Subject: Battery quadcopter for crop spraying

Dear design office,

Our county plant protection service sprays rice and wheat for smallholders whose plots are too wet or too small for a tractor. We want a battery-powered quadcopter sprayer and will tender for 200 a year. Bids are ranked on price, and we aim for about EUR 6,000 each with one set of batteries.

It must carry 10 litres and stay up for ten minutes with that load. Ready to fly but without liquid it should weigh 14 kg, as two people carry it over the bunds. Full thrust should be at least 1.6 times the take-off weight, because fields are gusty. It needs four nozzles, working at 3 bar with the 110-degree size 01 flat-fan tips and G1/4 bodies that we stock. They should cover a strip at least 4 m wide from 1.5 m above the crop. The filler must take our DIN 61 canister caps.

Our trailers have a bed of 2.2 by 2.0 m and 1.0 m under the cover. The machine travels ready to fly.

Crews are not gentle. It must take a level landing at three times its full weight, stand full on a 15 degree slope, and survive a 30 N pull at each outermost nozzle. It works from 0 to 45 °C in rain, dust and its own spray.

One pull by a gloved hand from outside must cut power to everything that turns. In the field, without tools, the crew must be able to drain the tank and clean its strainer.

Regards,
Purchasing, County Plant Protection Service

**Design reasoning**

**What ten litres asks of the rotors**

14 kg empty plus 10 kg of liquid makes 24 kg. I size for 25 kg, or 245 N, since the empty mass will be hard to hold. A thrust ratio of 1.6 then needs 392 N, or 98 N from each of four rotors.

I take 560 mm propellers and motors that give 110 N each at 5,900 rpm. The axes lean inward 7 degrees, so the lift is 4 × 110 × cos 7° = 437 N, or 1.78 times that weight, and 1.65 times the 26.9 kg that the packs bring it to.

In a hover each rotor gives 62 N over a disc of 0.246 m². The ideal power is 62^1.5 / √(2 × 1.2 × 0.246), about 635 W. With real blade and motor losses I allow 1 kW each, 4 kW in all.

A quadcopter has no rotor to spare, so a failed motor brings the machine down. Whether a machine may be lost so is for the Service to say. People must not be hurt: the flight controller must hold it within a boundary, whose distance from them is to be worked out.

**Motor, battery and fuse**

The propeller sits directly on an outrunner motor. Hover at 25 kg takes 1.9 N m at 4,450 rpm, and at 26.9 kg 2.0 N m at 4,620 rpm, against 2.3 N m continuous. Torque grows with speed squared, so full thrust takes 1.9 × (5,900/4,450)² = 3.3 N m. That equals the motor's peak, so nothing is left above 110 N. Two 6901 bearings, 44 mm apart, carry the shaft.

Two 22.2 V, 22 Ah packs in series hold 44.4 × 22 = 977 Wh. With them and its cables the full machine weighs 26.9 kg, so a hover takes 4 × (26.9/25)^1.5 = 4.46 kW. That lasts 13.1 minutes, and ten minutes leave about 24% of the charge to land on. Packs of 16 Ah would save about 1.5 kg, but would leave only 4% at 25.4 kg. The larger ones are 90 mm high, 25 mm more on the same base, and their corners clear the canopy by about 15 mm.

Four motors at 60 A draw 240 A. The packs can give 25 × 22 = 550 A, and the main fuse is 250 A. This fuse is a pull-out link between the packs and reaches through the back of the canopy. Pulling it stops every drive, and the canopy can't come off while it is in.

**Rotors over the spray line**

The arms form a plus, with two along the boom. The side rotors then stand about 605 mm out, and the inner nozzles at 475 mm lie under their discs. With the arms in an X, those nozzles would lie outside every disc.

Nozzles under the motors would save the boom. In a plus, though, two of the four would spray the same centre line. A boom puts them at 475 and 950 mm each side. Two 110 degree fans 950 mm apart meet 475 / tan 55° = 333 mm below the tips, so the gap in the middle closes well above the crop.

Folding arms would need four stiff hinges. With fixed arms the machine measures 1,931 mm along the boom and about 1,765 mm across the swept propellers. The trailer takes that, so the arms are fixed.

**Aluminium, because the tender is ranked on price**

Carbon tube and plate would suit a light frame. In the same sizes, arms, boom and lower plate would lose about 0.7 kg. I use aluminium tube and sheet because they are cheap to buy, saw, drill and laser-cut at 200 a year. The price is paid in mass.

Each arm is 38.1 × 0.9 mm tube in 7075-T6. Full thrust acts 459 mm outside the outer seat: 110 × 0.459 = 50.5 N m. Across the key-screw hole there the section modulus is about 860 mm³, which gives 59 MPa, or about three times that at the hole's edge. The tube bends about 3.2 mm at the motor, counting the part between the seats.

Two plates, 1.9 mm thick and 59 mm apart, hold each arm in two pairs of milled seats 80 mm apart. The seats also space the plates. The motor leads run inside the arms.

**A tank that empties without upsetting the balance**

The tank lies centrally under the frame, so the balance holds as it empties. The packs stand above the frame on a tray, under the canopy. The tank is rotomoulded in HDPE, which suits 200 a year and a hollow body with a bent filler neck.

Two HDPE cradles carry it. A moulded keel stops it between them after 1 mm. Two keepers sit 1.5 mm above it, and foam pads press it down. There are no baffles, so flights with a half-full tank must show whether the mould needs them.

A three-way cock under the tank feeds the pump, drains or shuts. The strainer comes out with a fluted cap turned by hand.

**Landing on bunds**

Legs, skids and rails are 22.2 × 0.9 mm tube. A landing at three times full weight, 26.9 kg, is 792 N. If one pair of rails carried it all, each of four saddles would load a rail with 198 N, 122 mm from the leg: 24.2 N m over 309 mm³, or 78 MPa.

Welded joints would need jigs and would soften the thin tube. Instead, one moulded half serves all twelve tees. At 4,800 halves a year, one mould pays.

The skids are 444 mm apart and their rubber tips bear about 209 mm fore and aft. With the centre of mass no higher than the upper plate, at 624 mm, tipping starts at atan(209/624) = 18.5 degrees.

**Keeping liquid out of the boom tube**

The boom is 25.4 × 0.9 mm tube, clamped to the two near legs. Used as a pipe, it would hold 0.84 litre to prime, rinse and drip. Each nozzle gets its own 6 mm hose inside it, and all lines after the pump hold about 0.05 litre.

A 30 N pull at both outer nozzles gives 30 × 0.728 = 21.8 N m at the brackets. At the 10 mm hose holes the modulus is about 273 mm³, so the stress is 80 MPa, against a yield strength of 240. The holes' edges see about three times as much and just reach that, but only locally.

Four size 01 tips pass about 1.6 l/min at 3 bar. That is 8 W of hydraulic power from a 60 W diaphragm pump, and the tank is empty in just over six minutes.

**Covers, air and compass**

The canopy is two ASA halves, vacuum-formed on one tool. Strips, crown, blocks and boom brackets are printed in nylon, since their numbers don't repay moulds. An 80 mm fan blows filtered air over the electronics and packs and out through a louvre at the back. The compass stands at the front, 150 mm above the tray, and the heavy leads lie at the back.

**Assembly and service**

Landing gear, boom brackets and cradles come first, then tank, pump plate and top rails. The centre frame, with speed controllers, arms and motors, is screwed onto the rails. The other electronics, boom, propellers, packs and canopy follow, and the main fuse goes in last. The boom comes off with four screws once the delivery hose is unplugged. Changing the tank is slow, as the upper frame must be lifted off.

**Check against the brief**

- 10 litres: met; filled level, the tank holds an estimated 10.7: 11.5 in its body, less about 1 litre of air trapped above the filler's root, plus 0.2 in the neck.
- 14 kg empty: missed. The estimate is 16.4 kg, and the cables may add 0.5. Aluminium accounts for about 0.7 kg of the excess, and the step from 16 to 22 Ah for 1.5 kg. That makes 16.9 kg before the stop's contactor, so I ask the Service: may the packs be carried separately, leaving about 11.5 kg? The canopy must then come off in the field, in rain only under a shelter.
- Ten minutes full: 13.1 by calculation at 26.9 kg; packs of 16 Ah would be empty after 10.4. To be tested. Spraying out a tank takes 101 A × 6.25 min = 10.5 Ah of 22, which leaves a fair reserve.
- Thrust 1.6 times weight: 1.65 by calculation, at 26.9 kg with the cables. A ratio of 1.6 allows 437 / (1.6 × 9.81) = 27.8 kg, so the contactor may weigh 0.9 kg at most; the propeller must prove 110 N on a stand.
- Four nozzles, size 01 tips, DIN 61 filler: met, with a neck threaded S60 × 6. 3 bar: the pump is rated 3.5, but must be ordered for 1.6 l/min at 3.
- G1/4 bodies from stock: missed for plain ones, which would leak into the boom. Only bodies with a push-in port for the 6 mm hose in their threaded end fit. Each hanger must seal its hose itself, in a dearer moulding, so that plain bodies fit. How its spout is to grip and seal a hose that comes from above is still to be worked out.
- 4 m strip from 1.5 m: the fans reach 6.2 m by geometry. Evenness is to be tested, as the outer nozzles lie outside the rotor discs. The inner fans also wet the skids, which they meet 48 degrees from vertical, inside their 55 degree half-angle. The inner nozzles must move out to about 560 mm to clear them.
- Trailer: met, at 1,931 × 1,765 × 895 mm in 2,200 × 2,000 × 1,000.
- Landing: the rails hold by calculation, at 78 MPa of the 240 at which they yield; the rest of the gear, above all the tees, needs a drop test.
- 15 degree slope: met, at 18.5.
- 30 N at the outer nozzles: the tube holds; the printed brackets, and the hangers with their nozzles, are to be tested.
- 0 to 45 °C, rain, dust and spray: to be tested. Packs of 16 Ah might warm by 15 K, which would bring them to 60 °C on the hottest day with no margin. Those of 22 Ah have less resistance and more mass: 15 × (101/92)² × (16/22)² makes about 10 K in ten minutes, or 55 °C. The flight controller is wired to their thermistors and must still be set to land the machine at 57 °C, which leaves 3 K for the way down. The motors are open, with no seals beyond any in the bearings, so sealed bearings and coated windings must be ordered.
- One-pull stop: missed. The main fuse cuts every drive, but while the propellers turn the hand has to pass between two of them, about 0.3 m apart, or under one. Crews should stop the motors by radio first. A pull key at a boom end, clear of the propellers, must open a contactor between the packs. The contactor's place, mass and leads and the supply of its coil are still to be worked out. The model below has neither this stop nor the hangers' own hose seals. Both hold up its release, and so does the distance of the boundary that protects people.
- Draining without tools: met, by a quarter turn of the cock's handle.
- Strainer without tools: the cap turns by hand, but it stands only 9 mm from the pump's head, so the grip in gloves is to be tested, and the pump moved if it fails.
- EUR 6,000: not costed; all parts and the assembly must be priced before the bid.
- Also to be tested: the compass mast may ring, as the blades pass at 122 Hz (empty) to 154 Hz (full) in a hover. On a rigid foot its own frequency is about 140 Hz, so a thicker mast or a damped foot must be worked out.

design.py (build123d, millimetres) builds the pieces and their assembly, and ends with product, the parts list, where each made piece names the folder of its shop programs. Its other words: bodies: what moves as one, the first standing still; joins: how the copies of a body hold; joints: a tree, each at 0 in the pose drawn; holds_by: the pair that keeps a setting, or hand, or load; cables: drawn only; order: each copy with the way it comes from, and how far; show: about six seconds of the product at work; yearly: how many are made in a year; spec: the ratings, loads, sizes and flows of such a product; drives: what moves each axis; tools: tool points with their payload; balances: it walks, flies, swims or balances. Part 1 of 3:

FILE: design.py
"""Crop-spraying quadcopter: four fixed arms, a 10 litre tank and a boom with four nozzles."""

import collections
import functools
import math

from build123d import *
from build123d.topology import topo_explore_connected_faces


UP = (Align.CENTER, Align.CENTER, Align.MIN)
DOWN = (Align.CENTER, Align.CENTER, Align.MAX)
SIDES = (-1, 1)

# Threads: pitch, tap drill and clearance hole
G14 = 13.157  # pipe thread G1/4
PITCH = {3: 0.5, 4: 0.7, G14: 1.337, 16: 1.5}
CORE = {3: 2.5, 4: 3.3, G14: 11.8}
CLEAR = {3: 3.4, 4: 4.5, 5: 5.3}
PILOT = 3.4  # for 4.2 mm thread-forming screws
FIT = 0.075  # a clamp's bore over its tube
SLIT = 1.6
BREAK = 0.3  # edge break and lead-in
WASHER = 0.8  # ISO 7089, M4
TUBE_WALL = 0.9  # of gear, arms and boom

# Landing gear: 7/8 inch tube
GEAR_D = 22.225
LEG_X, LEG_Y = 222, 105
TIP_D, TIP_GRIP, TIP_NOSE, TIP_LEAD, TIP_STRETCH = 35, 34, 6, 3, 0.5
SKID_Z, SKID_L = TIP_D / 2, 430
LOW_RAIL_Z, TOP_RAIL_Z = 334, 539
TEE_RUN, TEE_BRANCH, TEE_WALL, TEE_GAP = 64, 54, 2.4, 0.8
TEE_BOLT, TEE_BOSS_D, TEE_BOSS_Z = 38, 10, 16  # a bolt through each tube
BUTT = 11.5  # a branch tube ends this far from the axis of the run
LEG_FOOT_Z, LEG_TOP_Z = SKID_Z + BUTT, TOP_RAIL_Z + TEE_RUN / 2
RAIL_L = 2 * (LEG_X - BUTT)
DRAFT, SHUT_OFF = 1, 3  # degrees
BLEND = 0.7  # inside corners of mouldings
RAIL_CLAMP_X, RAIL_CLAMP_W, RAIL_CLAMP_T = 115, 44, 8
RAIL_CLAMP_TOP, RAIL_CLAMP_JAW, RAIL_CLAMP_BOLT = 24, 9, 17

# Centre frame
SHEET, FRAME_T = 1.52, 1.9
FLOOR_D, FLOOR_Z = 374, TOP_RAIL_Z + RAIL_CLAMP_TOP
FLOOR_TOP = FLOOR_Z + FRAME_T
STOREY = 59  # between the plates
DECK_Z = FLOOR_TOP + STOREY
DECK_TOP = DECK_Z + FRAME_T
DECK_REACH, DECK_LIMB, DECK_DIAGONAL = 174, 68, 130
HATCH = (116, 116)  # the board lifts out through it
SEAT_R, SEAT_SPAN = 125, 80  # middle of an arm's two clamps, and their distance
SEAT_W, SEAT_T, SEAT_GAP, SEAT_BOLT = 56, 10, 1.5, 23.5
SEAT_ARCH = (16, 10, 3.05)  # width, height and corner radius under a tall seat
SEAT_SCREW, SEAT_THREAD = 15, 7  # a screw holds each seat on its plate
SEAT_PIN, SEAT_PIN_D, SEAT_PIN_DEPTH, SEAT_PIN_PROUD = -13, 3, 8, 2  # nearer the middle than the screw, so that a seat fits one way only
KEY_PLAY = 0.1  # in the arm's holes for the screws that set its length and turn, and its motor's
GLAND_AT, GLAND_D, GLAND_HOLE, GLAND_TAB = (46, 142), 16, 16.2, 30  # cable glands M16 x 1.5
LOOM = {"pump": (4.2, -1, -2.5), "pulse": (2.2, -3.4, 1), "level": (2.2, 0, 1.2), "meter": (2.2, 3.4, 0), "coax": (2, 1, 3.8)}  # diameter and place in a gland
LAMP_AT, LAMP_HOLE, LAMP_SPIGOT = (-50, 133), 6, 4
FAN_W, FAN_T, FAN_FLANGE, FAN_PITCH, FAN_BORE, FAN_HUB = 80, 25, 4, 71.5, 76.4, 35  # an 80 mm fan under the lower plate
FILTER_T = 3

# Arms and motor mounts
ARM_D, DIHEDRAL = 38.1, 7
MOTOR_R = 620
SLOPE = math.tan(math.radians(DIHEDRAL))
SEAT_LOW = STOREY / 2 - SEAT_SPAN / 2 * SLOPE  # from a plate to the bore's axis
SEAT_HIGH = STOREY - SEAT_LOW
MOTOR_S = round((MOTOR_R - SEAT_R) * math.hypot(1, SLOPE))  # along the arm
CLAMP_S, CLAMP_T, CLAMP_W, CLAMP_TOP = 26, 8, 46, 27
LUG_W, LUG_TIP, LUG_END, LUG_BOLT = 26, 14, 44, 25.5
CLAMP_SCREW_Y, CLAMP_THREAD = 17, 8
ARM_ROOT, ARM_END = -50, MOTOR_S + CLAMP_S + CLAMP_T / 2
LEAD_S, LEAD_HOLE, LEAD_BORE = MOTOR_S - 52, 14, 10  # the motor leads leave the arm through a grommet
DRAIN_S, DRAIN_HOLE = 75, 3  # water leaves the arm short of the canopy
BUSH_BORE, BUSH_L, BUSH_NOSE, BUSH_GRIP = 31, 10, 3, 0.3  # guards the motor leads at the arm's root
MOTOR_PLATE_T, MOTOR_PLATE_HOLE, COUNTERSINK = 3.04, 22, 6.8

# Motor 7222 and propeller 22 x 8.8
BELL_D, BELL_RIM, BELL_SHOULDER, BELL_H = 84, 18, 70, 86
BASE_D, BASE_T, MOTOR_PCD = 56, 8, 40  # four M4 on the motor's standard circle
BASE_SLOT_R, BASE_SLOT = 18.5, (6, 14)  # air and drain, through base and plate
STATOR_D, STATOR_H, STATOR_Z, TEETH, MAGNETS, AIR_GAP = 72, 22, 28, 24, 28, 0.5
SHAFT_D, BEARING_D, BEARING_W, BEARING_Z = 12, 24, 6, (8, 52)  # two bearings 6901
STEM_D = 29  # the base's bearing tube
PROP_PITCH, HUB_D, HUB_H, PROP_PILOT, PROP_PCD, PROP_WASHER_T = 224, 36, 10, 10, 23, 3.04  # pitch, pilot and four M3
BLADE = [(14, 20, 8), (32, 30, 7), (55, 58, 6), (85, 72, 5.5), (125, 67, 4.5), (170, 55, 3.6), (215, 41, 2.8), (255, 27, 2), (280, 12, 1.2)]  # radius, chord, thickness
CONING = 3.5
CAMBER = 0.025  # the blade's section is arched by this share of its chord
ROTORS = {"right": (-22, -1), "far": (30, 1), "left": (24, -1), "near": (-32, 1)}  # blade angle from x; 1 turns anticlockwise

# Canopy: an ogive of two arcs, in two halves
CANOPY_R, FLANK_R, FLANK_ANGLE, CANOPY_WALL = 185, 500, 32, 1.2
APEX_R = FLANK_R - (FLANK_R - CANOPY_R) / math.cos(math.radians(FLANK_ANGLE))
APEX_Z = (FLANK_R - APEX_R) * math.sin(math.radians(FLANK_ANGLE))  # centre of the upper arc
GASKET_T, GASKET_BORE, RIM_GAP = 3, 356, 2  # foam under the rim
RIM_Z = FLOOR_TOP + RIM_GAP
SEAM_ANGLE, SEAM_W, SEAM_WEB, SEAM_LIP, GLUE = -30, 10, 2, 1.2, 0.2
CROWN_D, CROWN_T = 86, 3
SEAL_W, SEAL_T, SEAL_BORE, SEAL_FOOT = 55, 10, 36.4, GASKET_T - RIM_GAP  # foam round each arm
SEAL_FLOOR, NOTCH_W = 12, SEAL_W - 4  # the hole is shallow under the axis, so that the arm squeezes the foam there too
SEAL_Z = FLOOR_TOP + STOREY / 2 + (CANOPY_R - SEAT_R) * SLOPE - RIM_Z  # the arm's axis over the rim
BLOCK_R, BLOCK_W, BLOCK_H, BLOCK_FOOT, BLOCK_POST = 170, 26, 26, 14, 16
BLOCK_ANGLES = (60, 120, 240, 300)
WING_NECK_D, WING_NECK, WING_THREAD, WING_SPAN, WING_H = 2.8, 10, 7, 26, 13  # captive screws under the lower plate, necked as DIN 7964
VENT_ANGLE, VENT, VENT_FLANGE, VENT_WALL, VENT_LIP = 27, (100, 64, 6), 6, 1.6, 3  # air outlet in the back: slope, window and frame
VENT_PROUD, VENT_DEPTH, SLATS, SLAT_PITCH, SLAT_ANGLE, SLAT_DEPTH = 2, 14, 6, 10, 50, 8
FUSE_WINDOW = (39, 23, 6.5)  # for the main fuse, in the back

# Tank and cradle
TANK_L, TANK_W, TANK_H, TANK_END, TANK_WALL, TANK_Z = 350, 250, 160, 55, 2.8, 440
TANK_R = 69  # of its section
KEEL_W, KEEL_DROP, KEEL_PLAY, MOULD_EDGE = 200, 16, 1, 6  # a keel between the cradles stops the tank lengthwise
FILLER_Y = TANK_R - TANK_W / 2  # the mouth stands clear of the arm and the leg
FILLER_ROOT, FILLER_L, FILLER_ANGLE = (-125, FILLER_Y, 15), 110, 65  # angles from upright
FILLER_BEND, FILLER_STUB, FILLER_LEAN, FILLER_CROP = 40, 30, 15, 8  # the neck is moulded long and cut to a flat rim
FILLER_CAP_D, FILLER_CAP_H, NECK_EDGE = 68, 30, 3.5
Neck = collections.namedtuple("Neck", "d pitch ridge")
FILLER_NECK = Neck(54.5, 6, 2.5)  # canister neck DIN 61 (S60 x 6)
OUTLET_NECK = Neck(36, 4, 1.5)
NECK_TURNS, NECK_LEAD, RIDGE_W, RIDGE_FLANK = 2, 7, 1.4, 15
CAP_PLAY, GROOVE_W = 0.25, 1.6
SUMP_D, SUMP_H, OUTLET_L, OUTLET_BORE = 70, 8, 62, 24
OUTLET_CAP_D, OUTLET_CAP_FLOOR, OUTLET_SKIRT, OUTLET_RELIEF, RING_T = 50, 9, 22, 7.5, 2
FLUTES, FLUTE_D, FLUTE_DEPTH, FLUTE_L = 8, 9.525, 2.2, 21  # the cap's grip
LEVEL_X, LEVEL_HOLE, LEVEL_STEM, BUSH_SQUEEZE = 66, 16, 10, 0.4
CRADLE_X, CRADLE_T, CRADLE_END, CRADLE_HORN, CRADLE_BOLT = 100, 12, 129, 112, 18
CRADLE_PILOT, CRADLE_ARCH = 17, 16
KEEPER_W, KEEPER_SCREW, KEEPER_GAP, KEEPER_ARCH = 124, 50, 1.5, (76, 26)  # over each cradle, they keep the tank in it
PINCH = 0.4  # between cradle and pump plate
BELLY_TOP = LOW_RAIL_Z - GEAR_D / 2
BELLY_Z = BELLY_TOP - SHEET
BELLY_X = 122
TONGUE_END, TONGUE_W = LEG_X - TEE_BRANCH - 0.5, 18  # tongues under the rails stop the tank's seat at the tees
PAD_X, PAD_W, PAD_T, PAD_SQUEEZE = 66, 80, 25, 18  # foam over the tank

# Boom: 1 inch tube
BOOM_D, BOOM_Y, BOOM_Z = 25.4, -140, 382
NOZZLE_X = (-950, -475, 475, 950)
NOZZLE_HOSE, HOSE_BEND = (6, 4), 15  # one to each nozzle, inside the boom
ENTRY_X, ENTRY_HOLE, ENTRY_BORE = {"outer": 152, "inner": 198}, 10, 7  # they enter through grommets
HOSE_DROP, HOSE_RISE, HOSE_PASS = 26, 7.5, 6.5  # under the boom's axis, over it, and beside each other
BOOM_HOLE, SPIGOT_D, SPIGOT_BORE, SPIGOT_Z = 9.4, 9.1, 6.5, 10.5  # a spigot keys each hanger to its hole and leads the hose out
HANGER_W, HANGER_WALL, HANGER_GAP, HANGER_BOLT, HANGER_BOSS, HANGER_RIB = 25, 3, 1, 22, 9, 2.4
CAP_EAR, CAP_FIN, HANGER_EAR, SPOUT_D, SPOUT_END, PORT_THREAD, PORT_DEPTH = 12, 31, 14, 20, 29, 8.5, 14.5
BOOM_L = 2 * NOZZLE_X[-1] + HANGER_W
PEG_D, PEG_HOLES = 4, (4.2, 5.5)  # the brackets' pegs set the boom's place and turn: one hole is close, one wide
PLUG_L, PLUG_HEAD = 7, 3
SEAL_RING_T, SEAL_RING_GAP, NOZZLE_THREAD = 2, 1.6, 9.4  # a nozzle's flat ring, free and squeezed, lets its fan be aimed
COLLAR_H, COLLAR_WALL, COLLAR_LUG, COLLAR_BOLT = 26, 4, 17, 19.5  # round the leg
VALVE_Z, VALVE_D, NOZZLE_L = -34, 48, 118  # below the hanger's spout
TIP_SEAT = 22 - NOZZLE_L
SCREEN_D, SCREEN_L, SCREEN_FLANGE, SCREEN_ROOM = 8, 30, (17, 1.5), (15, 34)  # a screen guards each tip, and comes out under the cap
TEE_X, TEE_Z, TEE_REACH = 20, 361, 22
FORK_X, FORK_L = 88, 38  # a fork on each side feeds two nozzles
TIES = {"inner": (-23, 56), "outer": (-174, 174)}

# Pump and plumbing
PUMP_AT, PUMP_D, PUMP_FOOT = (-22, -60, 275), 42, 2.5
MOUNT_H, MOUNT_X, MOUNT_Y = 15, (-58, -14), 26  # from the pump's origin
PORT_X, PORT_Y, OUT_Z = 68, -6, -25  # from the pump's origin
METER_X, METER_REACH, METER_SCREW = 105, 24, 8
AERIAL_AT = (-14, -123)
SUCTION, DELIVERY, HOSE_GRIP = (10, 6.5), (8, 5.5), 14  # outside and bore
COCK_BODY, COCK_HEIGHT, COCK_REACH, COCK_SPOUT, COCK_THREAD = 20, 16.5, 24, 26, 7  # three-way cock under the outlet cap
COCK_PLUG, COCK_BORE = 14, 7

# Electrics
BOARD_AF, BOARD_T, SPACER, BOARD_HOLE_R = 112, 2, 10, 49
BOARD_Z = FLOOR_TOP + SPACER
BOARD_TOP = BOARD_Z + BOARD_T
XT60_R, XT30_X, TERMINAL_AT, TERMINAL_HOLE = 43, 35, (10.5, 36), 6
XT = {"XT60": (15.5, 8.2, 16), "XT30": (10.2, 5.2, 11)}
XT_PINS = {"XT60": (7.2, 4.5), "XT30": (5, 1.8)}  # pitch and hole
ESC_R, ESC, ESC_SCREW = 104, (62, 32, 16), 22
CONTROLLER, CONTROLLER_PAD = (72, 48, 18), 3
BRIDGE, BRIDGE_T, BRIDGE_SCREW = (142, 40), 3.04, (65, 14)  # the controller's plate spans the hatch
BRIDGE_Z = DECK_TOP + SPACER
CONTROLLER_Z = BRIDGE_Z + BRIDGE_T + CONTROLLER_PAD
MODULE_R, MODULE = 128, (38, 48, 13)
POLE, POLE_H, PIN_D, PIN_L = 8.5, 24, 10, 13  # half pitch and height of the main contacts, and their pins
SOCKET_AT, SOCKET, SOCKET_SCREW, SOCKET_POCKET, PLUG = (52, 99), (37, 28, 34), 7, (33, 16, 16), (37, 20, 20)
FUSE_Y, FUSE_BASE, FUSE = 147.5, (40, 25, 34), (36, 32, 20)
POST_AT, POST_D, POST_H, POST_THREAD = (70, 93), 7.938, 45, 9
TRAY_Z, TRAY_T = DECK_TOP + POST_H, SHEET
TRAY_TOP = TRAY_Z + TRAY_T
PACK, PACK_GAP, MAT_T = (190, 76, 90), 18, 3
PACK_Z = TRAY_TOP + MAT_T
TRAY_W, TRAY_LIP, TRAY_BEND_R, TRAY_EAR = 2 * PACK[1] + PACK_GAP, 20, 8, 18
TRAY_FLAT = PACK[0] + 2 * (MAT_T - TRAY_BEND_R)
MAT = (TRAY_FLAT - 2, PACK[1] - 4, 5)  # length, width and corner radius
TRAY_WINDOW_AT, TRAY_WINDOW = (40, 38), (64, 44, 10)  # air reaches the packs through tray and mats
STRAP_X, STRAP_W, STRAP_T = 38, 25, 1.5
MAST_X, MAST_D, MAST_H, MAST_STUD = -POST_AT[0], 11.112, 140, 16
RECEIVER_RISE, RECEIVER_STUD = 10, 17  # the compass is turned to face forward, and a brass nut on its stud locks it to the mast
RECEIVER_Z = TRAY_TOP + MAST_H + RECEIVER_RISE
MAST_CABLE_X, MAST_CABLE_HOLE, MAST_CABLE_BORE = MAST_X + 12.5, 8, 5


def polar(r, degrees):
    return r * math.cos(math.radians(degrees)), r * math.sin(math.radians(degrees))


def corners(x, y):
    return [(i * x, j * y) for i in SIDES for j in SIDES]


def quarters(r, start=45):
    return [polar(r, start + 90 * k) for k in range(4)]


def on_seats(*offsets):
    return [tuple((Rot(0, 0, 90 * k) * Pos(SEAT_R + i * SEAT_SPAN / 2, y)).position)[:2] for k in range(4) for i in SIDES for y in offsets]


SEAT_BOLTS = on_seats(-SEAT_BOLT, SEAT_BOLT)
RAIL_BOLTS = [(x, y + j * RAIL_CLAMP_BOLT) for x, y in corners(RAIL_CLAMP_X, LEG_Y) for j in SIDES]
WING_SCREWS = [polar(BLOCK_R, a) for a in BLOCK_ANGLES]
FAN_SCREWS, KEEPER_SCREWS = corners(FAN_PITCH / 2, FAN_PITCH / 2), corners(CRADLE_X, KEEPER_SCREW)
ESC_BOLTS = [p for i in SIDES for p in quarters(ESC_R + i * ESC_SCREW)]
BOARD_HOLES = quarters(BOARD_HOLE_R, 0)
XT_PLACES = {"XT60": [Rot(0, 0, 45 + 90 * k) * Pos(XT60_R, 0) * Rot(0, 0, 90) for k in range(4)], "XT30": [Pos(i * XT30_X, 0) * Rot(0, 0, 90) for i in SIDES]}
TERMINALS = [(i * TERMINAL_AT[0], TERMINAL_AT[1]) for i in SIDES]
CRADLE_BOLTS = [(x, y + j * CRADLE_BOLT) for x, y in corners(CRADLE_X, LEG_Y) for j in SIDES]
MOUNTS = [(PUMP_AT[0] + x, PUMP_AT[1] + j * MOUNT_Y) for x in MOUNT_X for j in SIDES]
HOSE_Y = PUMP_AT[1] + PORT_Y
METER_BOLTS = [(METER_X, HOSE_Y + j * METER_SCREW) for j in SIDES]
ARM_KEY = Location((SEAT_SPAN / 2 * math.hypot(1, SLOPE), 0, 0), (0, DIHEDRAL, 0))  # z points out through the wall
POD_KEY = Location((MOTOR_S - CLAMP_S, 0, 0), (-90, 0, 0))
KEY_SCREWS = quarters(SEAT_R + SEAT_SPAN / 2, 0)
TRAY = Rot(0, 0, 90)  # the packs' leads and all heavy current lie at the back, the compass at the front
TRAY_POSTS = [*corners(*POST_AT), (MAST_X, 0)]
POSTS = [tuple((TRAY * Pos(p)).position)[:2] for p in TRAY_POSTS]
POLE_Z = DECK_TOP + POLE_H
SOCKETS = [Pos(i * SOCKET_AT[0], SOCKET_AT[1], DECK_TOP) * Rot(0, 0, -90 * i) for i in SIDES]
FUSE_AT = Pos(0, FUSE_Y, DECK_TOP)
SOCKET_HOLES = [(0, j * SOCKET_SCREW) for j in SIDES]
POWER_BOLTS = [tuple((at * Pos(p)).position)[:2] for at in (*SOCKETS, FUSE_AT) for p in SOCKET_HOLES]


def drilled(d, depth):
    """What a 118 degree drill takes out, downward from z = 0."""
    with BuildPart() as hole:
        with BuildSketch(Plane.XZ):
            Polygon((0, 0), (0, -depth - 0.3 * d), (d / 2, -depth), (d / 2, 0), align=None)
        revolve(axis=Axis.Z)
    return hole.part


def tapped(d, depth):
    """A blind tapped hole, drilled three pitches deeper than its thread."""
    with BuildPart() as hole:
        Cylinder(d / 2, depth, align=DOWN)
        add(drilled(CORE[d], depth + 3 * PITCH[d]))
    return hole.part


def tube(d, wall, start, end, plane):
    with BuildPart() as length:
        with BuildSketch(plane.offset(start)):
            Circle(d / 2)
            Circle(d / 2 - wall, mode=Mode.SUBTRACT)
        extrude(amount=end - start)
    return length.part


def flat(outline, thickness):
    with BuildPart() as plate:
        extrude(outline, amount=thickness, dir=(0, 0, 1))
    return plate.part


def blended(body):
    """A moulding with its inside corners rounded."""
    with BuildPart() as moulding:
        add(body)
        fillet([e for e in moulding.edges() if len(topo_explore_connected_faces(e)) == 2 and e.is_interior], BLEND)
    return moulding.part


def turned(*points):
    """A round piece about z, from the corners (r, z) of its half section."""
    with BuildPart() as piece:
        with BuildSketch(Plane.XZ):
            with BuildLine():
                Polyline(*points, close=True)
            make_face()
        revolve(axis=Axis.Z)
    return piece.part


# ---------------------------------------------------------------- landing gear
LEG_CROSS_Z = (LOW_RAIL_Z, TOP_RAIL_Z)


def make_leg():
    with BuildPart() as leg:
        add(tube(GEAR_D, TUBE_WALL, LEG_FOOT_Z, LEG_TOP_Z, Plane.XY))
        with Locations(Location((0, 0, SKID_Z + TEE_BOLT), (0, 90, 0)), *[Location((0, 0, z), (90, 0, 0)) for z in LEG_CROSS_Z]):
            Cylinder(CLEAR[4] / 2, 2 * GEAR_D, mode=Mode.SUBTRACT)
    return leg.part


def make_rail():
    with BuildPart() as rail:
        add(tube(GEAR_D, TUBE_WALL, -RAIL_L / 2, RAIL_L / 2, Plane.YZ))
        with Locations(*[Location((i * (LEG_X - TEE_BOLT), 0, 0), (90, 0, 0)) for i in SIDES]):
            Cylinder(CLEAR[4] / 2, 2 * GEAR_D, mode=Mode.SUBTRACT)
    return rail.part


def make_skid():
    with BuildPart() as skid:
        add(tube(GEAR_D, TUBE_WALL, -SKID_L / 2, SKID_L / 2, Plane.XZ))
        with Locations(*[Location((0, j * LEG_Y, 0), (0, 90, 0)) for j in SIDES]):
            Cylinder(CLEAR[4] / 2, 2 * GEAR_D, mode=Mode.SUBTRACT)
    return skid.part


def tee_tubes(r, past=0):
    """The run along x and the branch along y."""
    with BuildPart() as tubes:
        Cylinder(r, TEE_RUN + 2 * past, rotation=(0, 90, 0))
        with BuildSketch(Plane.XZ):
            Circle(r - 0.01)
        extrude(amount=-TEE_BRANCH - past)
    return tubes.part


def tee_body():
    """Half a tee above z = 0, not yet bored."""
    bore = (GEAR_D + FIT) / 2
    with BuildPart() as tee:
        add(tee_tubes(bore + TEE_WALL))
        with Locations((0, 0, bore - 3), (0, TEE_BOLT, bore - 3)):
            Cone(TEE_BOSS_D / 2 + 0.5, TEE_BOSS_D / 2, TEE_BOSS_Z - bore + 3, align=UP)
        with BuildSketch(Plane.XY.offset(TEE_GAP / 2)):  # drafted ends
            with Locations((0, TEE_BRANCH - TEE_RUN - 0.05)):
                Rectangle(TEE_RUN - 0.1, 2 * TEE_RUN)
        extrude(amount=GEAR_D, taper=SHUT_OFF, mode=Mode.INTERSECT)
    return blended(tee.part)


def tee_hollows():
    with BuildPart() as hollows:
        add(tee_tubes((GEAR_D + FIT) / 2, 1))
        with Locations((0, 0), (0, TEE_BOLT)):
            Cylinder(CLEAR[4] / 2, GEAR_D, align=UP)
    return hollows.part


def make_tee_half():
    with BuildPart() as tee:
        add(tee_body())
        add(tee_hollows(), mode=Mode.SUBTRACT)
    return tee.part


def make_skid_tip():
    """The skid ends at z = 0; the rubber is stretched over it."""
    with BuildPart() as tip:
        with Locations((0, 0, -TIP_GRIP)):
            Cylinder(TIP_D / 2, TIP_GRIP + TIP_NOSE, align=UP)
        fillet(tip.edges().sort_by(Axis.Z)[-1], 12)
        chamfer(tip.edges().sort_by(Axis.Z)[0], TIP_LEAD)
        Cylinder(GEAR_D / 2 - TIP_STRETCH, TIP_GRIP, align=DOWN, mode=Mode.SUBTRACT)
    return tip.part


def rail_clamp_outline():
    with BuildSketch() as outline:
        with Locations((0, (RAIL_CLAMP_TOP - RAIL_CLAMP_JAW) / 2)):
            RectangleRounded(RAIL_CLAMP_W, RAIL_CLAMP_TOP + RAIL_CLAMP_JAW, 1)
        Circle(GEAR_D / 2 + 3)
        fillet(outline.vertices().filter_by(lambda v: v.Y < 0 and 5 < abs(v.X) < GEAR_D / 2 + 3), 6)
    return outline.sketch


def make_rail_clamp():
    """The rail runs along z; both screws come from +y, and one draws the slit shut."""
    with BuildPart() as clamp:
        add(flat(rail_clamp_outline(), RAIL_CLAMP_T))
        Cylinder((GEAR_D + FIT) / 2, RAIL_CLAMP_T, align=UP, mode=Mode.SUBTRACT)
        chamfer(clamp.edges().filter_by(GeomType.CIRCLE).filter_by(lambda e: e.is_closed), BREAK)
        with Locations((RAIL_CLAMP_W / 2, 0)):
            Box(RAIL_CLAMP_W, SLIT, RAIL_CLAMP_T, align=UP, mode=Mode.SUBTRACT)
        with Locations(*[Location((i * RAIL_CLAMP_BOLT, RAIL_CLAMP_TOP, RAIL_CLAMP_T / 2), (-90, 0, 0)) for i in SIDES]):
            add(drilled(CLEAR[4], RAIL_CLAMP_TOP - SLIT / 2), mode=Mode.SUBTRACT)
            Cylinder(2, 2 * RAIL_CLAMP_TOP, align=DOWN, mode=Mode.SUBTRACT)  # M4
    return clamp.part


# ---------------------------------------------------------------- centre frame
def holes(d, places):
    with Locations(*places):
        Circle(d / 2, mode=Mode.SUBTRACT)


def floor_outline():
    with BuildSketch() as outline:
        Circle(FLOOR_D / 2)
        holes(CLEAR[4], SEAT_BOLTS + RAIL_BOLTS + KEEPER_SCREWS)
        holes(CLEAR[3], ESC_BOLTS + BOARD_HOLES + on_seats(SEAT_SCREW, SEAT_PIN))
        holes(CLEAR[5], FAN_SCREWS)
        holes(FAN_BORE, [(0, 0)])
        holes(GLAND_HOLE, [GLAND_AT])
        holes(LAMP_HOLE, [LAMP_AT])
    return outline.sketch


def make_lower_plate():
    with BuildPart() as plate:
        add(flat(floor_outline(), FRAME_T))
        with Locations(*WING_SCREWS):
            Cylinder(2, FRAME_T, align=UP, mode=Mode.SUBTRACT)  # M4, which keeps the canopy's screws captive
    return plate.part


def deck_outline():
    with BuildSketch() as outline:
        Rectangle(2 * DECK_DIAGONAL, 2 * DECK_DIAGONAL, rotation=45)
        Circle(DECK_REACH - 15, mode=Mode.INTERSECT)
        Rectangle(2 * DECK_REACH, DECK_LIMB)
        Rectangle(DECK_LIMB, 2 * DECK_REACH)
        fillet(outline.vertices(), 7)
        RectangleRounded(*HATCH, 30, mode=Mode.SUBTRACT)
        holes(CLEAR[4], SEAT_BOLTS + KEY_SCREWS + POSTS)
        holes(CLEAR[3], POWER_BOLTS + corners(*BRIDGE_SCREW) + on_seats(SEAT_SCREW, SEAT_PIN))
    return outline.sketch


def make_upper_plate():
    return flat(deck_outline(), FRAME_T)


def seat_outline(height):
    """Seen along the arm, before the saddle is cut."""
    with BuildSketch() as outline:
        Rectangle(SEAT_W, height - SEAT_GAP / 2, align=(Align.CENTER, Align.MIN))
        if height > STOREY / 2:
            RectangleRounded(SEAT_ARCH[0], 2 * SEAT_ARCH[1], SEAT_ARCH[2], mode=Mode.SUBTRACT)
    return outline.sketch


def seat(height):
    """Half of an arm clamp; it stands on z = 0 and its saddle rises along x."""
    with BuildPart() as half:
        with BuildSketch(Plane.YZ):
            add(seat_outline(height))
        extrude(amount=SEAT_T / 2, both=True)
        with Locations(Location((0, 0, height), (0, 90 - DIHEDRAL, 0))):
            Cylinder((ARM_D + FIT) / 2, 3 * SEAT_T, mode=Mode.SUBTRACT)
        with Locations(*[(0, j * SEAT_BOLT) for j in SIDES]):
            Cylinder(CLEAR[4] / 2, height, align=UP, mode=Mode.SUBTRACT)
        with Locations(Location((0, SEAT_SCREW, 0), (180, 0, 0))):
            add(tapped(3, SEAT_THREAD), mode=Mode.SUBTRACT)
        with Locations(Location((0, SEAT_PIN, 0), (180, 0, 0))):
            add(drilled(SEAT_PIN_D, SEAT_PIN_DEPTH), mode=Mode.SUBTRACT)
    return half.part


def make_tall_seat():
    return seat(SEAT_HIGH)


def make_short_seat():
    with BuildPart() as half:
        add(seat(SEAT_LOW))
        Cylinder(2, SEAT_LOW, align=UP, mode=Mode.SUBTRACT)  # M4; in the outer seat a screw keys the arm
    return half.part


# ---------------------------------------------------------------- arms
def make_arm():
    with BuildPart() as arm:
        add(tube(ARM_D, TUBE_WALL, ARM_ROOT, ARM_END, Plane.YZ))
        with Locations(ARM_KEY):
            Cylinder((4 + KEY_PLAY) / 2, ARM_D, align=UP, mode=Mode.SUBTRACT)
        with Locations(POD_KEY):
            Cylinder((3 + KEY_PLAY) / 2, ARM_D, align=UP, mode=Mode.SUBTRACT)
        with Locations((DRAIN_S, 0)):
            Cylinder(DRAIN_HOLE / 2, ARM_D, align=DOWN, mode=Mode.SUBTRACT)
        with Locations((LEAD_S, 0)):
            Cylinder(LEAD_HOLE / 2, ARM_D, align=UP, mode=Mode.SUBTRACT)
    return arm.part


def motor_clamp_outline():
    with BuildSketch() as outline:
        Circle(CLAMP_W / 2)
        Rectangle(CLAMP_W, CLAMP_TOP, align=(Align.CENTER, Align.MIN))
        knee = -LUG_BOLT - 5.5
        Polygon((-LUG_W / 2, 0), (-LUG_W / 2, knee), (-LUG_TIP / 2, -LUG_END), (LUG_TIP / 2, -LUG_END), (LUG_W / 2, knee), (LUG_W / 2, 0), align=None)
        fillet(outline.vertices().filter_by(lambda v: -LUG_END + 1 < v.Y < -CLAMP_W / 4 and abs(v.X) > 1), 5.5)
        fillet(outline.vertices().group_by(Axis.Y)[0], 3)
    return outline.sketch


def make_motor_clamp():
    """The arm runs along z, and the motor plate lies on +y."""
    with BuildPart() as clamp:
        add(flat(motor_clamp_outline(), CLAMP_T))
        Cylinder((ARM_D + FIT) / 2, CLAMP_T, align=UP, mode=Mode.SUBTRACT)
        chamfer(clamp.edges().filter_by(GeomType.CIRCLE).filter_by(lambda e: e.is_closed), BREAK)
        with Locations((0, -LUG_END)):
            Box(SLIT, 2 * LUG_END, CLAMP_T, align=UP, mode=Mode.SUBTRACT)
        with Locations(Location((0, -LUG_BOLT, CLAMP_T / 2), (0, 90, 0))):
            Cylinder(CLEAR[4] / 2, LUG_W, align=UP, mode=Mode.SUBTRACT)
            Cylinder(2, LUG_W, align=DOWN, mode=Mode.SUBTRACT)  # M4
        with Locations(*[Location((i * CLAMP_SCREW_Y, CLAMP_TOP, CLAMP_T / 2), (-90, 0, 0)) for i in SIDES]):
            add(tapped(3, CLAMP_THREAD), mode=Mode.SUBTRACT)
        with Locations(Location((0, 0, CLAMP_T / 2), (0, 90, 0))):
            Cylinder(1.5, CLAMP_W, align=UP, mode=Mode.SUBTRACT)  # M3; in the inner clamp a screw keys the motor to the arm
    return clamp.part


def motor_plate_outline():
    with BuildSketch() as outline:
        RectangleRounded(2 * CLAMP_S + CLAMP_T + 4, CLAMP_W, 4)
        with Locations(*[(0, j * CLAMP_W / 2) for j in SIDES]):  # the motor's slots stay open
            RectangleRounded(BASE_SLOT[1], CLAMP_W - 2 * BASE_SLOT_R + BASE_SLOT[0], 1.5, mode=Mode.SUBTRACT)
        with Locations(*[(i * BASE_SLOT_R, 0) for i in SIDES]):
            RectangleRounded(*BASE_SLOT, 1.5, mode=Mode.SUBTRACT)
        holes(MOTOR_PLATE_HOLE, [(0, 0)])
        holes(CLEAR[4], quarters(MOTOR_PCD / 2))
    return outline.sketch


def make_motor_plate():
    with BuildPart() as plate:
        add(flat(motor_plate_outline(), MOTOR_PLATE_T))
        with Locations(*[(x, y, MOTOR_PLATE_T) for x, y in corners(CLAMP_S, CLAMP_SCREW_Y)]):
            CounterSinkHole(CLEAR[3] / 2, COUNTERSINK / 2, counter_sink_angle=90)
    return plate.part


def prop_washer_outline():
    with BuildSketch() as outline:
        Circle(HUB_D / 2 - 1)
        holes(CLEAR[3], quarters(PROP_PCD / 2))
        holes(PROP_PILOT, [(0, 0)])
    return outline.sketch


def make_propeller_washer():
    return flat(prop_washer_outline(), PROP_WASHER_T)


# ---------------------------------------------------------------- motor and propeller, bought
def make_motor_base():
    low, high = BEARING_Z
    seat_r, stem_r = BEARING_D / 2, STEM_D / 2
    with BuildPart() as base:
        add(turned((seat_r, 0), (BASE_D / 2, 0), (BASE_D / 2 + 1, 4), (BELL_D / 2 - 4, BELL_RIM - 1), (BELL_D / 2 - 6, BELL_RIM - 1), (BASE_D / 2 + 1, BASE_T), (stem_r, BASE_T),
                   (stem_r, high + BEARING_W), (seat_r, high + BEARING_W), (seat_r, high), (seat_r - 1.2, high), (seat_r - 1.2, low + BEARING_W), (seat_r, low + BEARING_W)))
        with Locations(*quarters(MOTOR_PCD / 2)):
            Cylinder(2, BASE_T, align=UP, mode=Mode.SUBTRACT)  # M4
        with PolarLocations(BASE_SLOT_R, 4):
            Box(*BASE_SLOT, BASE_T, align=UP, mode=Mode.SUBTRACT)
    return base.part


def make_motor_stator():
    with BuildPart() as stator:
        with BuildSketch(Plane.XY.offset(STATOR_Z)):
            Circle(STATOR_D / 2)
            Circle(STEM_D / 2, mode=Mode.SUBTRACT)
            with PolarLocations(29, TEETH):
                Polygon((-5, -1.5), (5, -2.7), (5, -0.8), (8, -0.8), (8, 0.8), (5, 0.8), (5, 2.7), (-5, 1.5), align=None, mode=Mode.SUBTRACT)
            holes(6, [polar(19, 30 + 60 * k) for k in range(6)])
        extrude(amount=STATOR_H)
    return stator.part


def make_motor_windings():
    with BuildPart() as coils:
        with Locations((0, 0, STATOR_Z - 4), (0, 0, STATOR_Z + STATOR_H)):  # end turns
            add(turned((23, 0), (34, 0), (34, 4), (23, 4)))
        with BuildSketch(Plane.XY.offset(STATOR_Z)):
            with PolarLocations(29, TEETH):
                Polygon((-4.8, -1.3), (4.6, -2.4), (4.6, 2.4), (-4.8, 1.3), align=None)
        extrude(amount=STATOR_H)
    return coils.part


def make_motor_magnets():
    """The steel yoke with its magnets."""
    inner = STATOR_D / 2 + AIR_GAP
    with BuildPart() as ring:
        with BuildSketch(Plane.XY.offset(STATOR_Z - 1)):
            Circle(BELL_D / 2 - 1)
            Circle(inner, mode=Mode.SUBTRACT)
            with PolarLocations(inner, MAGNETS):
                Rectangle(5, 1.6, mode=Mode.SUBTRACT)
        extrude(amount=STATOR_H + 2)
    return ring.part


def make_motor_bell():
    r, top = BELL_D / 2, BEARING_Z[1] + BEARING_W
    with BuildPart() as bell:
        with BuildSketch(Plane.XZ):
            with BuildLine():
                Polyline((HUB_D / 2, BELL_H - 4), (HUB_D / 2, BELL_H), (SHAFT_D / 2, BELL_H), (SHAFT_D / 2, top), (7.7, top), (7.7, BELL_H - 12), (HUB_D / 2 - 2, BELL_H - 12), (HUB_D / 2, BELL_H - 6))
                Polyline((HUB_D / 2, BELL_H - 6), (r - 7, BELL_SHOULDER + 4), (r - 1, BELL_SHOULDER - 4), (r - 1, BELL_RIM + 6), (r - 4, BELL_RIM + 1), (r - 4, BELL_RIM), (r - 3, BELL_RIM))
                FilletPolyline((r - 3, BELL_RIM), (r, BELL_RIM + 5), (r, BELL_SHOULDER + 6), (HUB_D / 2, BELL_H - 4), radius=9)
            make_face()
        revolve(axis=Axis.Z)
        with BuildSketch(Plane.XY.offset(BELL_SHOULDER)):
            with PolarLocations(27, 6):
                RectangleRounded(10, 17, 3)
        extrude(amount=BELL_H, mode=Mode.SUBTRACT)
        with Locations(*[(x, y, BELL_H) for x, y in quarters(PROP_PCD / 2)]):
            Cylinder(1.5, 9, align=DOWN, mode=Mode.SUBTRACT)  # M3
    return bell.part


def make_motor_shaft():
    """With the washer and screw that carry the thrust into the lower bearing."""
    low, r = BEARING_Z[0], SHAFT_D / 2
    return turned((0, low - 6), (3.5, low - 6), (3.5, low - 2), (7.7, low - 2), (7.7, low), (r, low), (r, BELL_H), (PROP_PILOT / 2 - 0.02, BELL_H),
                  (PROP_PILOT / 2 - 0.02, BELL_H + HUB_H - 2.5), (PROP_PILOT / 2 - 0.5, BELL_H + HUB_H - 2), (0, BELL_H + HUB_H - 2))


def make_bearing_outer_ring():
    with BuildPart() as ring:
        add(tube(BEARING_D, 1.8, 0, BEARING_W, Plane.XY))
        with Locations((0, 0, BEARING_W / 2)), PolarLocations(9, 10):
            Sphere(1.5)
    return ring.part


def make_bearing_inner_ring():
    with BuildPart() as ring:
        add(tube(SHAFT_D + 3.8, 1.9, 0, BEARING_W, Plane.XY))
        with Locations((0, 0, BEARING_W / 2)):
            Torus(9, 1.54, mode=Mode.SUBTRACT)
    return ring.part


def propeller(hand):
    """hand 1 turns anticlockwise from above: the blade on +x leads with its +y edge."""
    nose, tail = 0.45, -0.55
    with BuildPart() as blade:
        for r, chord, thick in BLADE:
            from_root = min(1, (r - BLADE[0][0]) / 40)
            twist = math.degrees(math.atan(PROP_PITCH / (2 * math.pi * max(r, 70)))) * from_root
            with BuildSketch(Plane.YZ.offset(r)):
                with BuildLine(Location((0, HUB_H / 2 + (r - BLADE[0][0]) * math.tan(math.radians(CONING))), hand * twist)):
                    for side in (((tail, 0), (-0.2, 0.48), (0.15, 0.58), (0.38, 0.32), (nose, 0)), ((nose, 0), (0.38, -0.3), (0.15, -0.4), (-0.2, -0.22), (tail, 0))):
                        Spline([(hand * chord * u, thick * v + 4 * CAMBER * from_root * chord * (u - tail) * (nose - u)) for u, v in side])
                make_face()
        loft()
    with BuildPart() as prop:
        Cylinder(HUB_D / 2, HUB_H, align=UP)
        with PolarLocations(0, 2):
            add(blade.part)
        Cylinder(PROP_PILOT / 2, HUB_H, align=UP, mode=Mode.SUBTRACT)
        with Locations(*quarters(PROP_PCD / 2)):
            Cylinder(1.6, HUB_H, align=UP, mode=Mode.SUBTRACT)
    return prop.part


def make_clockwise_propeller():
    return propeller(-1)


def make_anticlockwise_propeller():
    return propeller(1)


# ---------------------------------------------------------------- canopy
@functools.cache
def dome(inset):
    """The canopy's body from the rim up, inset from its outside."""
    with BuildPart() as body:
        with BuildSketch(Plane.XZ):
            with BuildLine():
                flank = CenterArc((CANOPY_R - FLANK_R, 0), FLANK_R - inset, 0, FLANK_ANGLE)
                top = CenterArc((0, APEX_Z), APEX_R - inset, FLANK_ANGLE, 90 - FLANK_ANGLE)
                Polyline(top @ 1, (0, 0), flank @ 0)
            make_face()
        revolve(axis=Axis.Z)
    return body.part.rotate(Axis.Z, -90)


def skin(outer, inner):
    with BuildPart() as shell:
        add(dome(outer))
        add(dome(inner), mode=Mode.SUBTRACT)
    return shell.part


def arch_outline(width):
    with BuildSketch() as outline:
        Rectangle(width, SEAL_Z, align=(Align.CENTER, Align.MIN))
        with Locations((0, SEAL_Z)):
            Circle(width / 2)
    return outline.sketch


NOTCH_ANGLES = (-SEAM_ANGLE, 90 - SEAM_ANGLE)
BACK = Rot(0, 0, NOTCH_ANGLES[1])  # turns +x to the canopy's back
VENT_AT = Pos(CANOPY_R - FLANK_R, 0) * Rot(0, -VENT_ANGLE, 0) * Location(Plane.YZ.offset(FLANK_R))  # z points out of the canopy
VENT_Z = VENT_AT.position.Z


def make_canopy_half():
    """The seam lies along x, the half on +y."""
    with BuildPart() as half:
        add(skin(0, CANOPY_WALL))
        split(bisect_by=Plane.XZ.offset(-SEAM_WEB / 2 - GLUE), keep=Keep.BOTTOM)
        with BuildSketch(*[Plane.YZ.rotated((0, 0, a)) for a in NOTCH_ANGLES]):
            add(arch_outline(NOTCH_W))
        extrude(amount=FLOOR_D, mode=Mode.SUBTRACT)
    return half.part


def window(z, width, height, radius, grow=0):
    """A level prism along +x."""
    with BuildPart() as prism:
        with BuildSketch(Plane.YZ):
            with Locations((0, z)):
                RectangleRounded(width + 2 * grow, height + 2 * grow, radius + grow)
        extrude(amount=FLOOR_D)
    return prism.part


def make_rear_canopy_half():
    with BuildPart() as half:
        add(make_canopy_half())
        with Locations(BACK):
            add(window(POLE_Z - RIM_Z, *FUSE_WINDOW), mode=Mode.SUBTRACT)
            add(window(VENT_Z, *VENT), mode=Mode.SUBTRACT)
    return half.part


def make_louvre():
    """Its flange is glued on the canopy; the slats overlap like tiles and shed rain outward, and a lip inside keeps it on the sill."""
    lean = math.radians(SLAT_ANGLE)
    run, thick = SLAT_DEPTH * math.tan(lean), SEAM_LIP / math.cos(lean)
    with BuildPart() as flange:
        add(skin(-GLUE - VENT_WALL, -GLUE))
        add(window(VENT_Z, *VENT, VENT_FLANGE), mode=Mode.INTERSECT)
    with BuildPart() as throat:
        with Locations(VENT_AT * Pos(0, 0, VENT_WALL - VENT_DEPTH)):
            Box(CANOPY_R, CANOPY_R, 2 * VENT_DEPTH, align=UP)
        add(window(VENT_Z, *VENT, -GLUE - VENT_WALL), mode=Mode.INTERSECT)
        add(window(VENT_Z, *VENT, -GLUE - VENT_WALL - VENT_LIP))
    with BuildPart() as louvre:
        with Locations(VENT_AT * Pos(0, 0, VENT_PROUD)):
            Box(CANOPY_R, CANOPY_R, VENT_PROUD + VENT_DEPTH, align=DOWN)
        add(window(VENT_Z, *VENT, -GLUE), mode=Mode.INTERSECT)
        add(flange.part)
        add(throat.part, mode=Mode.SUBTRACT)
        with BuildSketch(Plane(VENT_AT * Location(Plane.YZ))):
            with Locations((0, VENT_PROUD)), GridLocations(SLAT_PITCH, 1, SLATS, 1):
                Polygon((-(run + thick) / 2, 0), ((run - thick) / 2, -SLAT_DEPTH), ((run + thick) / 2, -SLAT_DEPTH), ((thick - run) / 2, 0), align=None)
        extrude(amount=VENT[0] / 2 - VENT_WALL, both=True)
    return louvre.part


def make_seam_strip():
    """An H section that takes the edges of both halves, from the rim to the crown."""
    with BuildPart() as groove:
        add(skin(-GLUE, CANOPY_WALL + GLUE))
        Box(2 * FLOOR_D, SEAM_WEB, 2 * FLOOR_D, mode=Mode.SUBTRACT)
    with BuildPart() as strip:
        add(skin(-GLUE - SEAM_LIP, CANOPY_WALL + GLUE + SEAM_LIP))
        with Locations((CROWN_D / 2 + GLUE, 0)):
            Box(FLOOR_D, SEAM_W, 2 * FLOOR_D, align=(Align.MIN, Align.CENTER, Align.CENTER), mode=Mode.INTERSECT)
        add(groove.part, mode=Mode.SUBTRACT)
    return strip.part


def make_crown():
    with BuildPart() as crown:
        with BuildSketch(Plane.XZ) as section:
            with Locations((0, APEX_Z)):
                Circle(APEX_R + CROWN_T)
                Circle(APEX_R + GLUE, mode=Mode.SUBTRACT)
                Rectangle(CROWN_D / 2, FLOOR_D, align=Align.MIN, mode=Mode.INTERSECT)
            fillet(section.vertices().group_by(Axis.X)[-1].sort_by(Axis.Y)[-1], 1.5)
        revolve(axis=Axis.Z)
    return crown.part


def make_canopy_block():
    """Glued inside the rim; its post stands on the lower plate, over the tip of a captive screw, and has the insert at its top."""
    with BuildPart() as block:
        with Locations((CANOPY_R, 0, SEAL_FOOT)):
            Box(2 * (CANOPY_WALL + 3.5), BLOCK_W, BLOCK_H, align=UP)
            Box(2 * (CANOPY_R - BLOCK_R), BLOCK_FOOT, BLOCK_FOOT - GASKET_T, align=UP)
        add(dome(CANOPY_WALL + GLUE), mode=Mode.INTERSECT)
        with Locations((BLOCK_R, 0, -RIM_GAP)):
            Cylinder(BLOCK_FOOT / 2 + 0.5, BLOCK_POST, align=UP)
            Cylinder(2.5, BLOCK_POST, align=UP, mode=Mode.SUBTRACT)  # heat-set insert M4
            Cone(4, 2.5, 1.5, align=UP, mode=Mode.SUBTRACT)
    return block.part


def gasket_outline():
    with BuildSketch() as outline:
        Circle(FLOOR_D / 2)
        Circle(GASKET_BORE / 2, mode=Mode.SUBTRACT)
    return outline.sketch


def make_canopy_gasket():
    return flat(gasket_outline(), GASKET_T)


def arm_seal_outline():
    with BuildSketch() as outline:
        add(arch_outline(SEAL_W))
        with Locations((0, SEAL_Z)):
            Circle(SEAL_BORE / 2, mode=Mode.SUBTRACT)
            Rectangle(SEAL_BORE, SEAL_BORE / 2, align=(Align.CENTER, Align.MAX))
            RectangleRounded(SEAL_BORE, 2 * SEAL_FLOOR + 0.02, SEAL_FLOOR, mode=Mode.SUBTRACT)
        Rectangle(2 * SEAL_W, 2 * SEAL_FOOT, mode=Mode.SUBTRACT)
    return outline.sketch


def make_arm_seal():
    """Arm and notch squeeze its 9.3 of foam to 6.5; its foot is stuck to the canopy's gasket."""
    return flat(arm_seal_outline(), SEAL_T)


# ---------------------------------------------------------------- tank
KEEL_Z, OUTLET_END = -TANK_H / 2 - KEEL_DROP, -TANK_H / 2 - OUTLET_L
FILLER_TANGENT = FILLER_BEND * math.tan(math.radians(FILLER_ANGLE - FILLER_LEAN) / 2)
FILLER = Location(FILLER_ROOT, (0, -FILLER_ANGLE, 0))
FILLER_KNEE = FILLER * Pos(0, 0, FILLER_L + FILLER_TANGENT) * Rot(0, FILLER_ANGLE - FILLER_LEAN, 0)
FILLER_MOUTH, OUTLET_MOUTH = FILLER_KNEE * Pos(0, 0, FILLER_TANGENT + FILLER_STUB), Pos(0, 0, OUTLET_END) * Rot(180, 0, 0)


def neck_thread(neck, play, width, first, last):
    """A ridge round a neck that ends at z = 0, from one turn to another; turn 0 lies NECK_LEAD below the end."""
    d, pitch, crest = neck.d, neck.pitch, neck.ridge + play
    foot = width + 2 * (crest + 0.5) * math.tan(math.radians(RIDGE_FLANK))
    with BuildPart() as ridge:
        with BuildLine() as path:
            Helix(pitch, (last - first) * pitch, d / 2)
        with BuildSketch(Plane.XZ):
            Polygon((d / 2 - 0.5, -foot / 2), (d / 2 + crest, -width / 2), (d / 2 + crest, width / 2), (d / 2 - 0.5, foot / 2), align=None)
        sweep(path=path.wire(), is_frenet=True)
    return Location((0, 0, first * pitch - NECK_LEAD), (0, 0, 360 * first)) * ridge.part


def cap_grooves(neck, turns):
    """The thread in a cap, turn by turn."""
    return [neck_thread(neck, CAP_PLAY, GROOVE_W, turn + 0.3, turn + 1.3) for turn in turns]


@functools.cache
def tank_body(inset):
    """The tank as moulded, about its middle, inset from its outside."""
    end = (FILLER_MOUTH * Pos(0, 0, FILLER_CROP - inset)).position
    with BuildPart() as filler:
        with BuildLine() as path:
            FilletPolyline(FILLER_ROOT, FILLER_KNEE.position, end, radius=FILLER_BEND)
        with BuildSketch(Plane(FILLER)):
            Circle(FILLER_NECK.d / 2 - inset)
        sweep(path=path.wire())
        fillet(filler.faces().sort_by_distance(end)[0].edges(), MOULD_EDGE - inset)
    with BuildPart() as keel:
        with BuildSketch(Plane.YZ):
            with Locations((0, KEEL_Z + KEEL_W / 4)):
                SlotOverall(KEEL_W - 2 * inset, KEEL_W / 2 - 2 * inset)
        extrude(amount=CRADLE_X - CRADLE_T / 2 - KEEL_PLAY - inset, both=True)
        fillet(keel.faces().filter_by(Axis.X).edges(), MOULD_EDGE - inset)
    with BuildPart() as body:
        with BuildSketch(Plane.YZ):
            RectangleRounded(TANK_W - 2 * inset, TANK_H - 2 * inset, TANK_R - inset)
        extrude(amount=TANK_L / 2 - inset, both=True)
        fillet(body.faces().filter_by(Axis.X).edges(), TANK_END - inset)
        add(keel.part)
        fillet(body.edges(Select.NEW), BLEND + inset)
        add(filler.part)
        with BuildSketch(Plane.XZ):
            with BuildLine():
                FilletPolyline((0, OUTLET_END), (OUTLET_NECK.d / 2, OUTLET_END), (OUTLET_NECK.d / 2, KEEL_Z - SUMP_H), (SUMP_D - OUTLET_NECK.d / 2, KEEL_Z + SUMP_H), (SUMP_D - OUTLET_NECK.d / 2, 0), (0, 0), radius=NECK_EDGE)
                mirror(about=Plane.YZ)
            make_face()
            offset(amount=-inset)
            split(bisect_by=Plane.YZ)
        revolve(axis=Axis.Z)
        if not inset:
            for mouth, neck in ((FILLER_MOUTH, FILLER_NECK), (OUTLET_MOUTH, OUTLET_NECK)):
                add(mouth * neck_thread(neck, 0, RIDGE_W, -NECK_TURNS - 0.05, 0.05))
    return body.part

def make_tank():
    with BuildPart() as tank:
        add(tank_body(0))
        add(tank_body(TANK_WALL), mode=Mode.SUBTRACT)
        with Locations(FILLER_MOUTH):
            Cylinder(FILLER_NECK.d / 2 + 1, 2 * FILLER_CROP, align=UP, mode=Mode.SUBTRACT)
        with Locations(OUTLET_MOUTH):
            Cylinder(OUTLET_BORE / 2, 4 * TANK_WALL, mode=Mode.SUBTRACT)
        with Locations((LEVEL_X, 0, KEEL_Z)):
            Cylinder(LEVEL_HOLE / 2, 4 * TANK_WALL, mode=Mode.SUBTRACT)
    return tank.part


def make_filler_cap():
    """The neck's end lies on z = 0."""
    # It is sold with a sealing ring and a vent valve: the ring is left out and the vent is a plain hole
    with BuildPart() as cap:
        with Locations((0, 0, 8)):
            Cylinder(FILLER_CAP_D / 2, FILLER_CAP_H, align=DOWN)
        fillet(cap.edges().sort_by(Axis.Z)[-1], 5)
        with Locations((0, 0, 2)), PolarLocations(FILLER_CAP_D / 2 + 2, 12):
            Cylinder(4, FILLER_CAP_H, align=DOWN, mode=Mode.SUBTRACT)
        Cylinder(FILLER_NECK.d / 2 + CAP_PLAY, FILLER_CAP_H, align=DOWN, mode=Mode.SUBTRACT)
        for groove in cap_grooves(FILLER_NECK, range(-4, 0)):
            add(groove, mode=Mode.SUBTRACT)
        Cylinder(0.75, FILLER_CAP_H, mode=Mode.SUBTRACT)
    return cap.part


def make_outlet_cap():
    """The gasket lies on z = 0; the drain cock screws into the floor."""
    r, bore, lead = OUTLET_CAP_D / 2, OUTLET_NECK.d / 2 + CAP_PLAY, OUTLET_NECK.ridge + CAP_PLAY
    relief = bore + lead
    with BuildPart() as cap:
        add(turned((G14 / 2, 0), (relief, 0), (relief, OUTLET_RELIEF), (bore, OUTLET_RELIEF + lead), (bore, OUTLET_SKIRT - lead), (relief, OUTLET_SKIRT),
                   (r - 0.5, OUTLET_SKIRT), (r, OUTLET_SKIRT - 0.5), (r, 1 - OUTLET_CAP_FLOOR), (r - 1, -OUTLET_CAP_FLOOR), (G14 / 2, -OUTLET_CAP_FLOOR)))
        for groove in cap_grooves(OUTLET_NECK, range(-4, 1)):
            add(Location((0, 0, RING_T), (180, 0, 0)) * groove, mode=Mode.SUBTRACT)
        with Locations((0, 0, -OUTLET_CAP_FLOOR)), PolarLocations(r - FLUTE_DEPTH + FLUTE_D / 2, FLUTES):
            Cylinder(FLUTE_D / 2, FLUTE_L, align=UP, mode=Mode.SUBTRACT)
    return cap.part


def make_strainer():
    """A mesh thimble in a rubber flange, which is the outlet's gasket; its collar centres it in the neck."""
    # The mesh over its windows is left out
    flange, collar = 1.2 * RING_T, OUTLET_BORE / 2 - 0.1
    with BuildPart() as strainer:
        add(turned((9.5, 0), (OUTLET_NECK.d / 2 - 0.5, 0), (OUTLET_NECK.d / 2 - 0.5, flange), (collar, flange), (collar, 6), (10.5, 7.5), (10.5, 44), (0, 44), (0, 43), (9.5, 43)))
        with Locations((0, 0, 24)), PolarLocations(10, 6):
            Box(4, 5, 32, mode=Mode.SUBTRACT)
    return strainer.part


def cradle_outline():
    """Seen along the rails, whose axes lie on y = 0."""
    foot = -GEAR_D / 2 + PINCH
    with BuildSketch() as outline:
        with BuildLine():
            Polyline((0, foot), (CRADLE_END, foot), (CRADLE_END, 15), (CRADLE_HORN, 48), (0, 48))
            mirror(about=Plane.YZ)
        make_face()
        with Locations((0, TANK_Z - LOW_RAIL_Z)):
            RectangleRounded(TANK_W, TANK_H, TANK_R, mode=Mode.SUBTRACT)
        with Locations(*[(i * LEG_Y, -(GEAR_D + FIT) / 2) for i in SIDES]):  # the saddles bear on the rails
            SlotCenterToCenter(GEAR_D, GEAR_D + FIT, rotation=90, mode=Mode.SUBTRACT)
        with Locations((0, foot)):
            RectangleRounded(2 * (LEG_Y - CRADLE_BOLT - 9), 2 * CRADLE_ARCH, 14, mode=Mode.SUBTRACT)
    return outline.sketch


def make_cradle():
    with BuildPart() as cradle:
        add(flat(cradle_outline(), CRADLE_T))
        with Locations(*[Location((i * LEG_Y + j * CRADLE_BOLT, -GEAR_D / 2 + PINCH, CRADLE_T / 2), (90, 0, 0)) for i in SIDES for j in SIDES]):
            add(drilled(PILOT, CRADLE_PILOT), mode=Mode.SUBTRACT)
    return cradle.part


def keeper_outline():
    """Seen along the rails; the lower plate lies on y = 0."""
    with BuildSketch() as outline:
        Rectangle(KEEPER_W, FLOOR_Z - TANK_Z - TANK_H / 2 - KEEPER_GAP, align=(Align.CENTER, Align.MAX))
        fillet(outline.vertices().group_by(Axis.Y)[0], 8)
        RectangleRounded(KEEPER_ARCH[0], 2 * KEEPER_ARCH[1], 14, mode=Mode.SUBTRACT)
    return outline.sketch


def make_tank_keeper():
    with BuildPart() as keeper:
        add(flat(keeper_outline(), CRADLE_T))
        with Locations(*[Location((i * KEEPER_SCREW, 0, CRADLE_T / 2), (-90, 0, 0)) for i in SIDES]):
            add(drilled(PILOT, CRADLE_PILOT), mode=Mode.SUBTRACT)
    return keeper.part


def pump_plate_outline():
    with BuildSketch() as outline:
        Rectangle(2 * BELLY_X, 2 * CRADLE_END + 4)
        with Locations(*[(0, j * LEG_Y) for j in SIDES]):
            Rectangle(2 * TONGUE_END, TONGUE_W)
        with Locations(GLAND_AT):
            Rectangle(GLAND_TAB, GLAND_TAB)
        with Locations(*[(i * BELLY_X, 15) for i in SIDES]):
            Rectangle(38, 124, mode=Mode.SUBTRACT)
        fillet(outline.vertices(), 4)
        with Locations((PUMP_AT[0] + sum(MOUNT_X) / 2, -74)):
            RectangleRounded(26, 78, 12, mode=Mode.SUBTRACT)
        with Locations((0, 78)):
            RectangleRounded(174, 78, 14, mode=Mode.SUBTRACT)
        with Locations((36, -76)):
            RectangleRounded(96, 74, 14, mode=Mode.SUBTRACT)
        with Locations((LEVEL_X - 4, 3), (4 - LEVEL_X, 3)):
            RectangleRounded(44, 46, 12, mode=Mode.SUBTRACT)
        holes(OUTLET_CAP_D + 6, [(0, 0)])  # neither neck nor cap can touch it
        holes(GLAND_HOLE, [GLAND_AT])
        holes(CLEAR[4], CRADLE_BOLTS + MOUNTS)
        holes(CLEAR[3], METER_BOLTS + [AERIAL_AT])
    return outline.sketch


def make_pump_plate():
    return flat(pump_plate_outline(), SHEET)


def tank_pad_outline():
    with BuildSketch() as outline:
        RectangleRounded(PAD_W, FLOOR_Z - TANK_Z - TANK_H / 2 + PAD_SQUEEZE, 2, align=(Align.CENTER, Align.MAX))
    return outline.sketch


def make_tank_pad():
    return flat(tank_pad_outline(), PAD_T)


# ---------------------------------------------------------------- boom
BOOM_HOLES = [*((x, BOOM_HOLE) for x in NOZZLE_X), *((i * x, ENTRY_HOLE) for x in ENTRY_X.values() for i in SIDES), (0, DRAIN_HOLE)]
BOOM_PEGS = [(i * LEG_X, d) for i, d in zip(SIDES, PEG_HOLES)]


def make_boom():
    with BuildPart() as boom:
        add(tube(BOOM_D, TUBE_WALL, -BOOM_L / 2, BOOM_L / 2, Plane.YZ))
        for x, d in BOOM_HOLES:
            with Locations((x, 0)):
                Cylinder(d / 2, BOOM_D, align=DOWN, mode=Mode.SUBTRACT)
        for x, d in BOOM_PEGS:
            with Locations(Location((x, 0, 0), (-90, 0, 0))):
                Cylinder(d / 2, BOOM_D, align=UP, mode=Mode.SUBTRACT)
    return boom.part
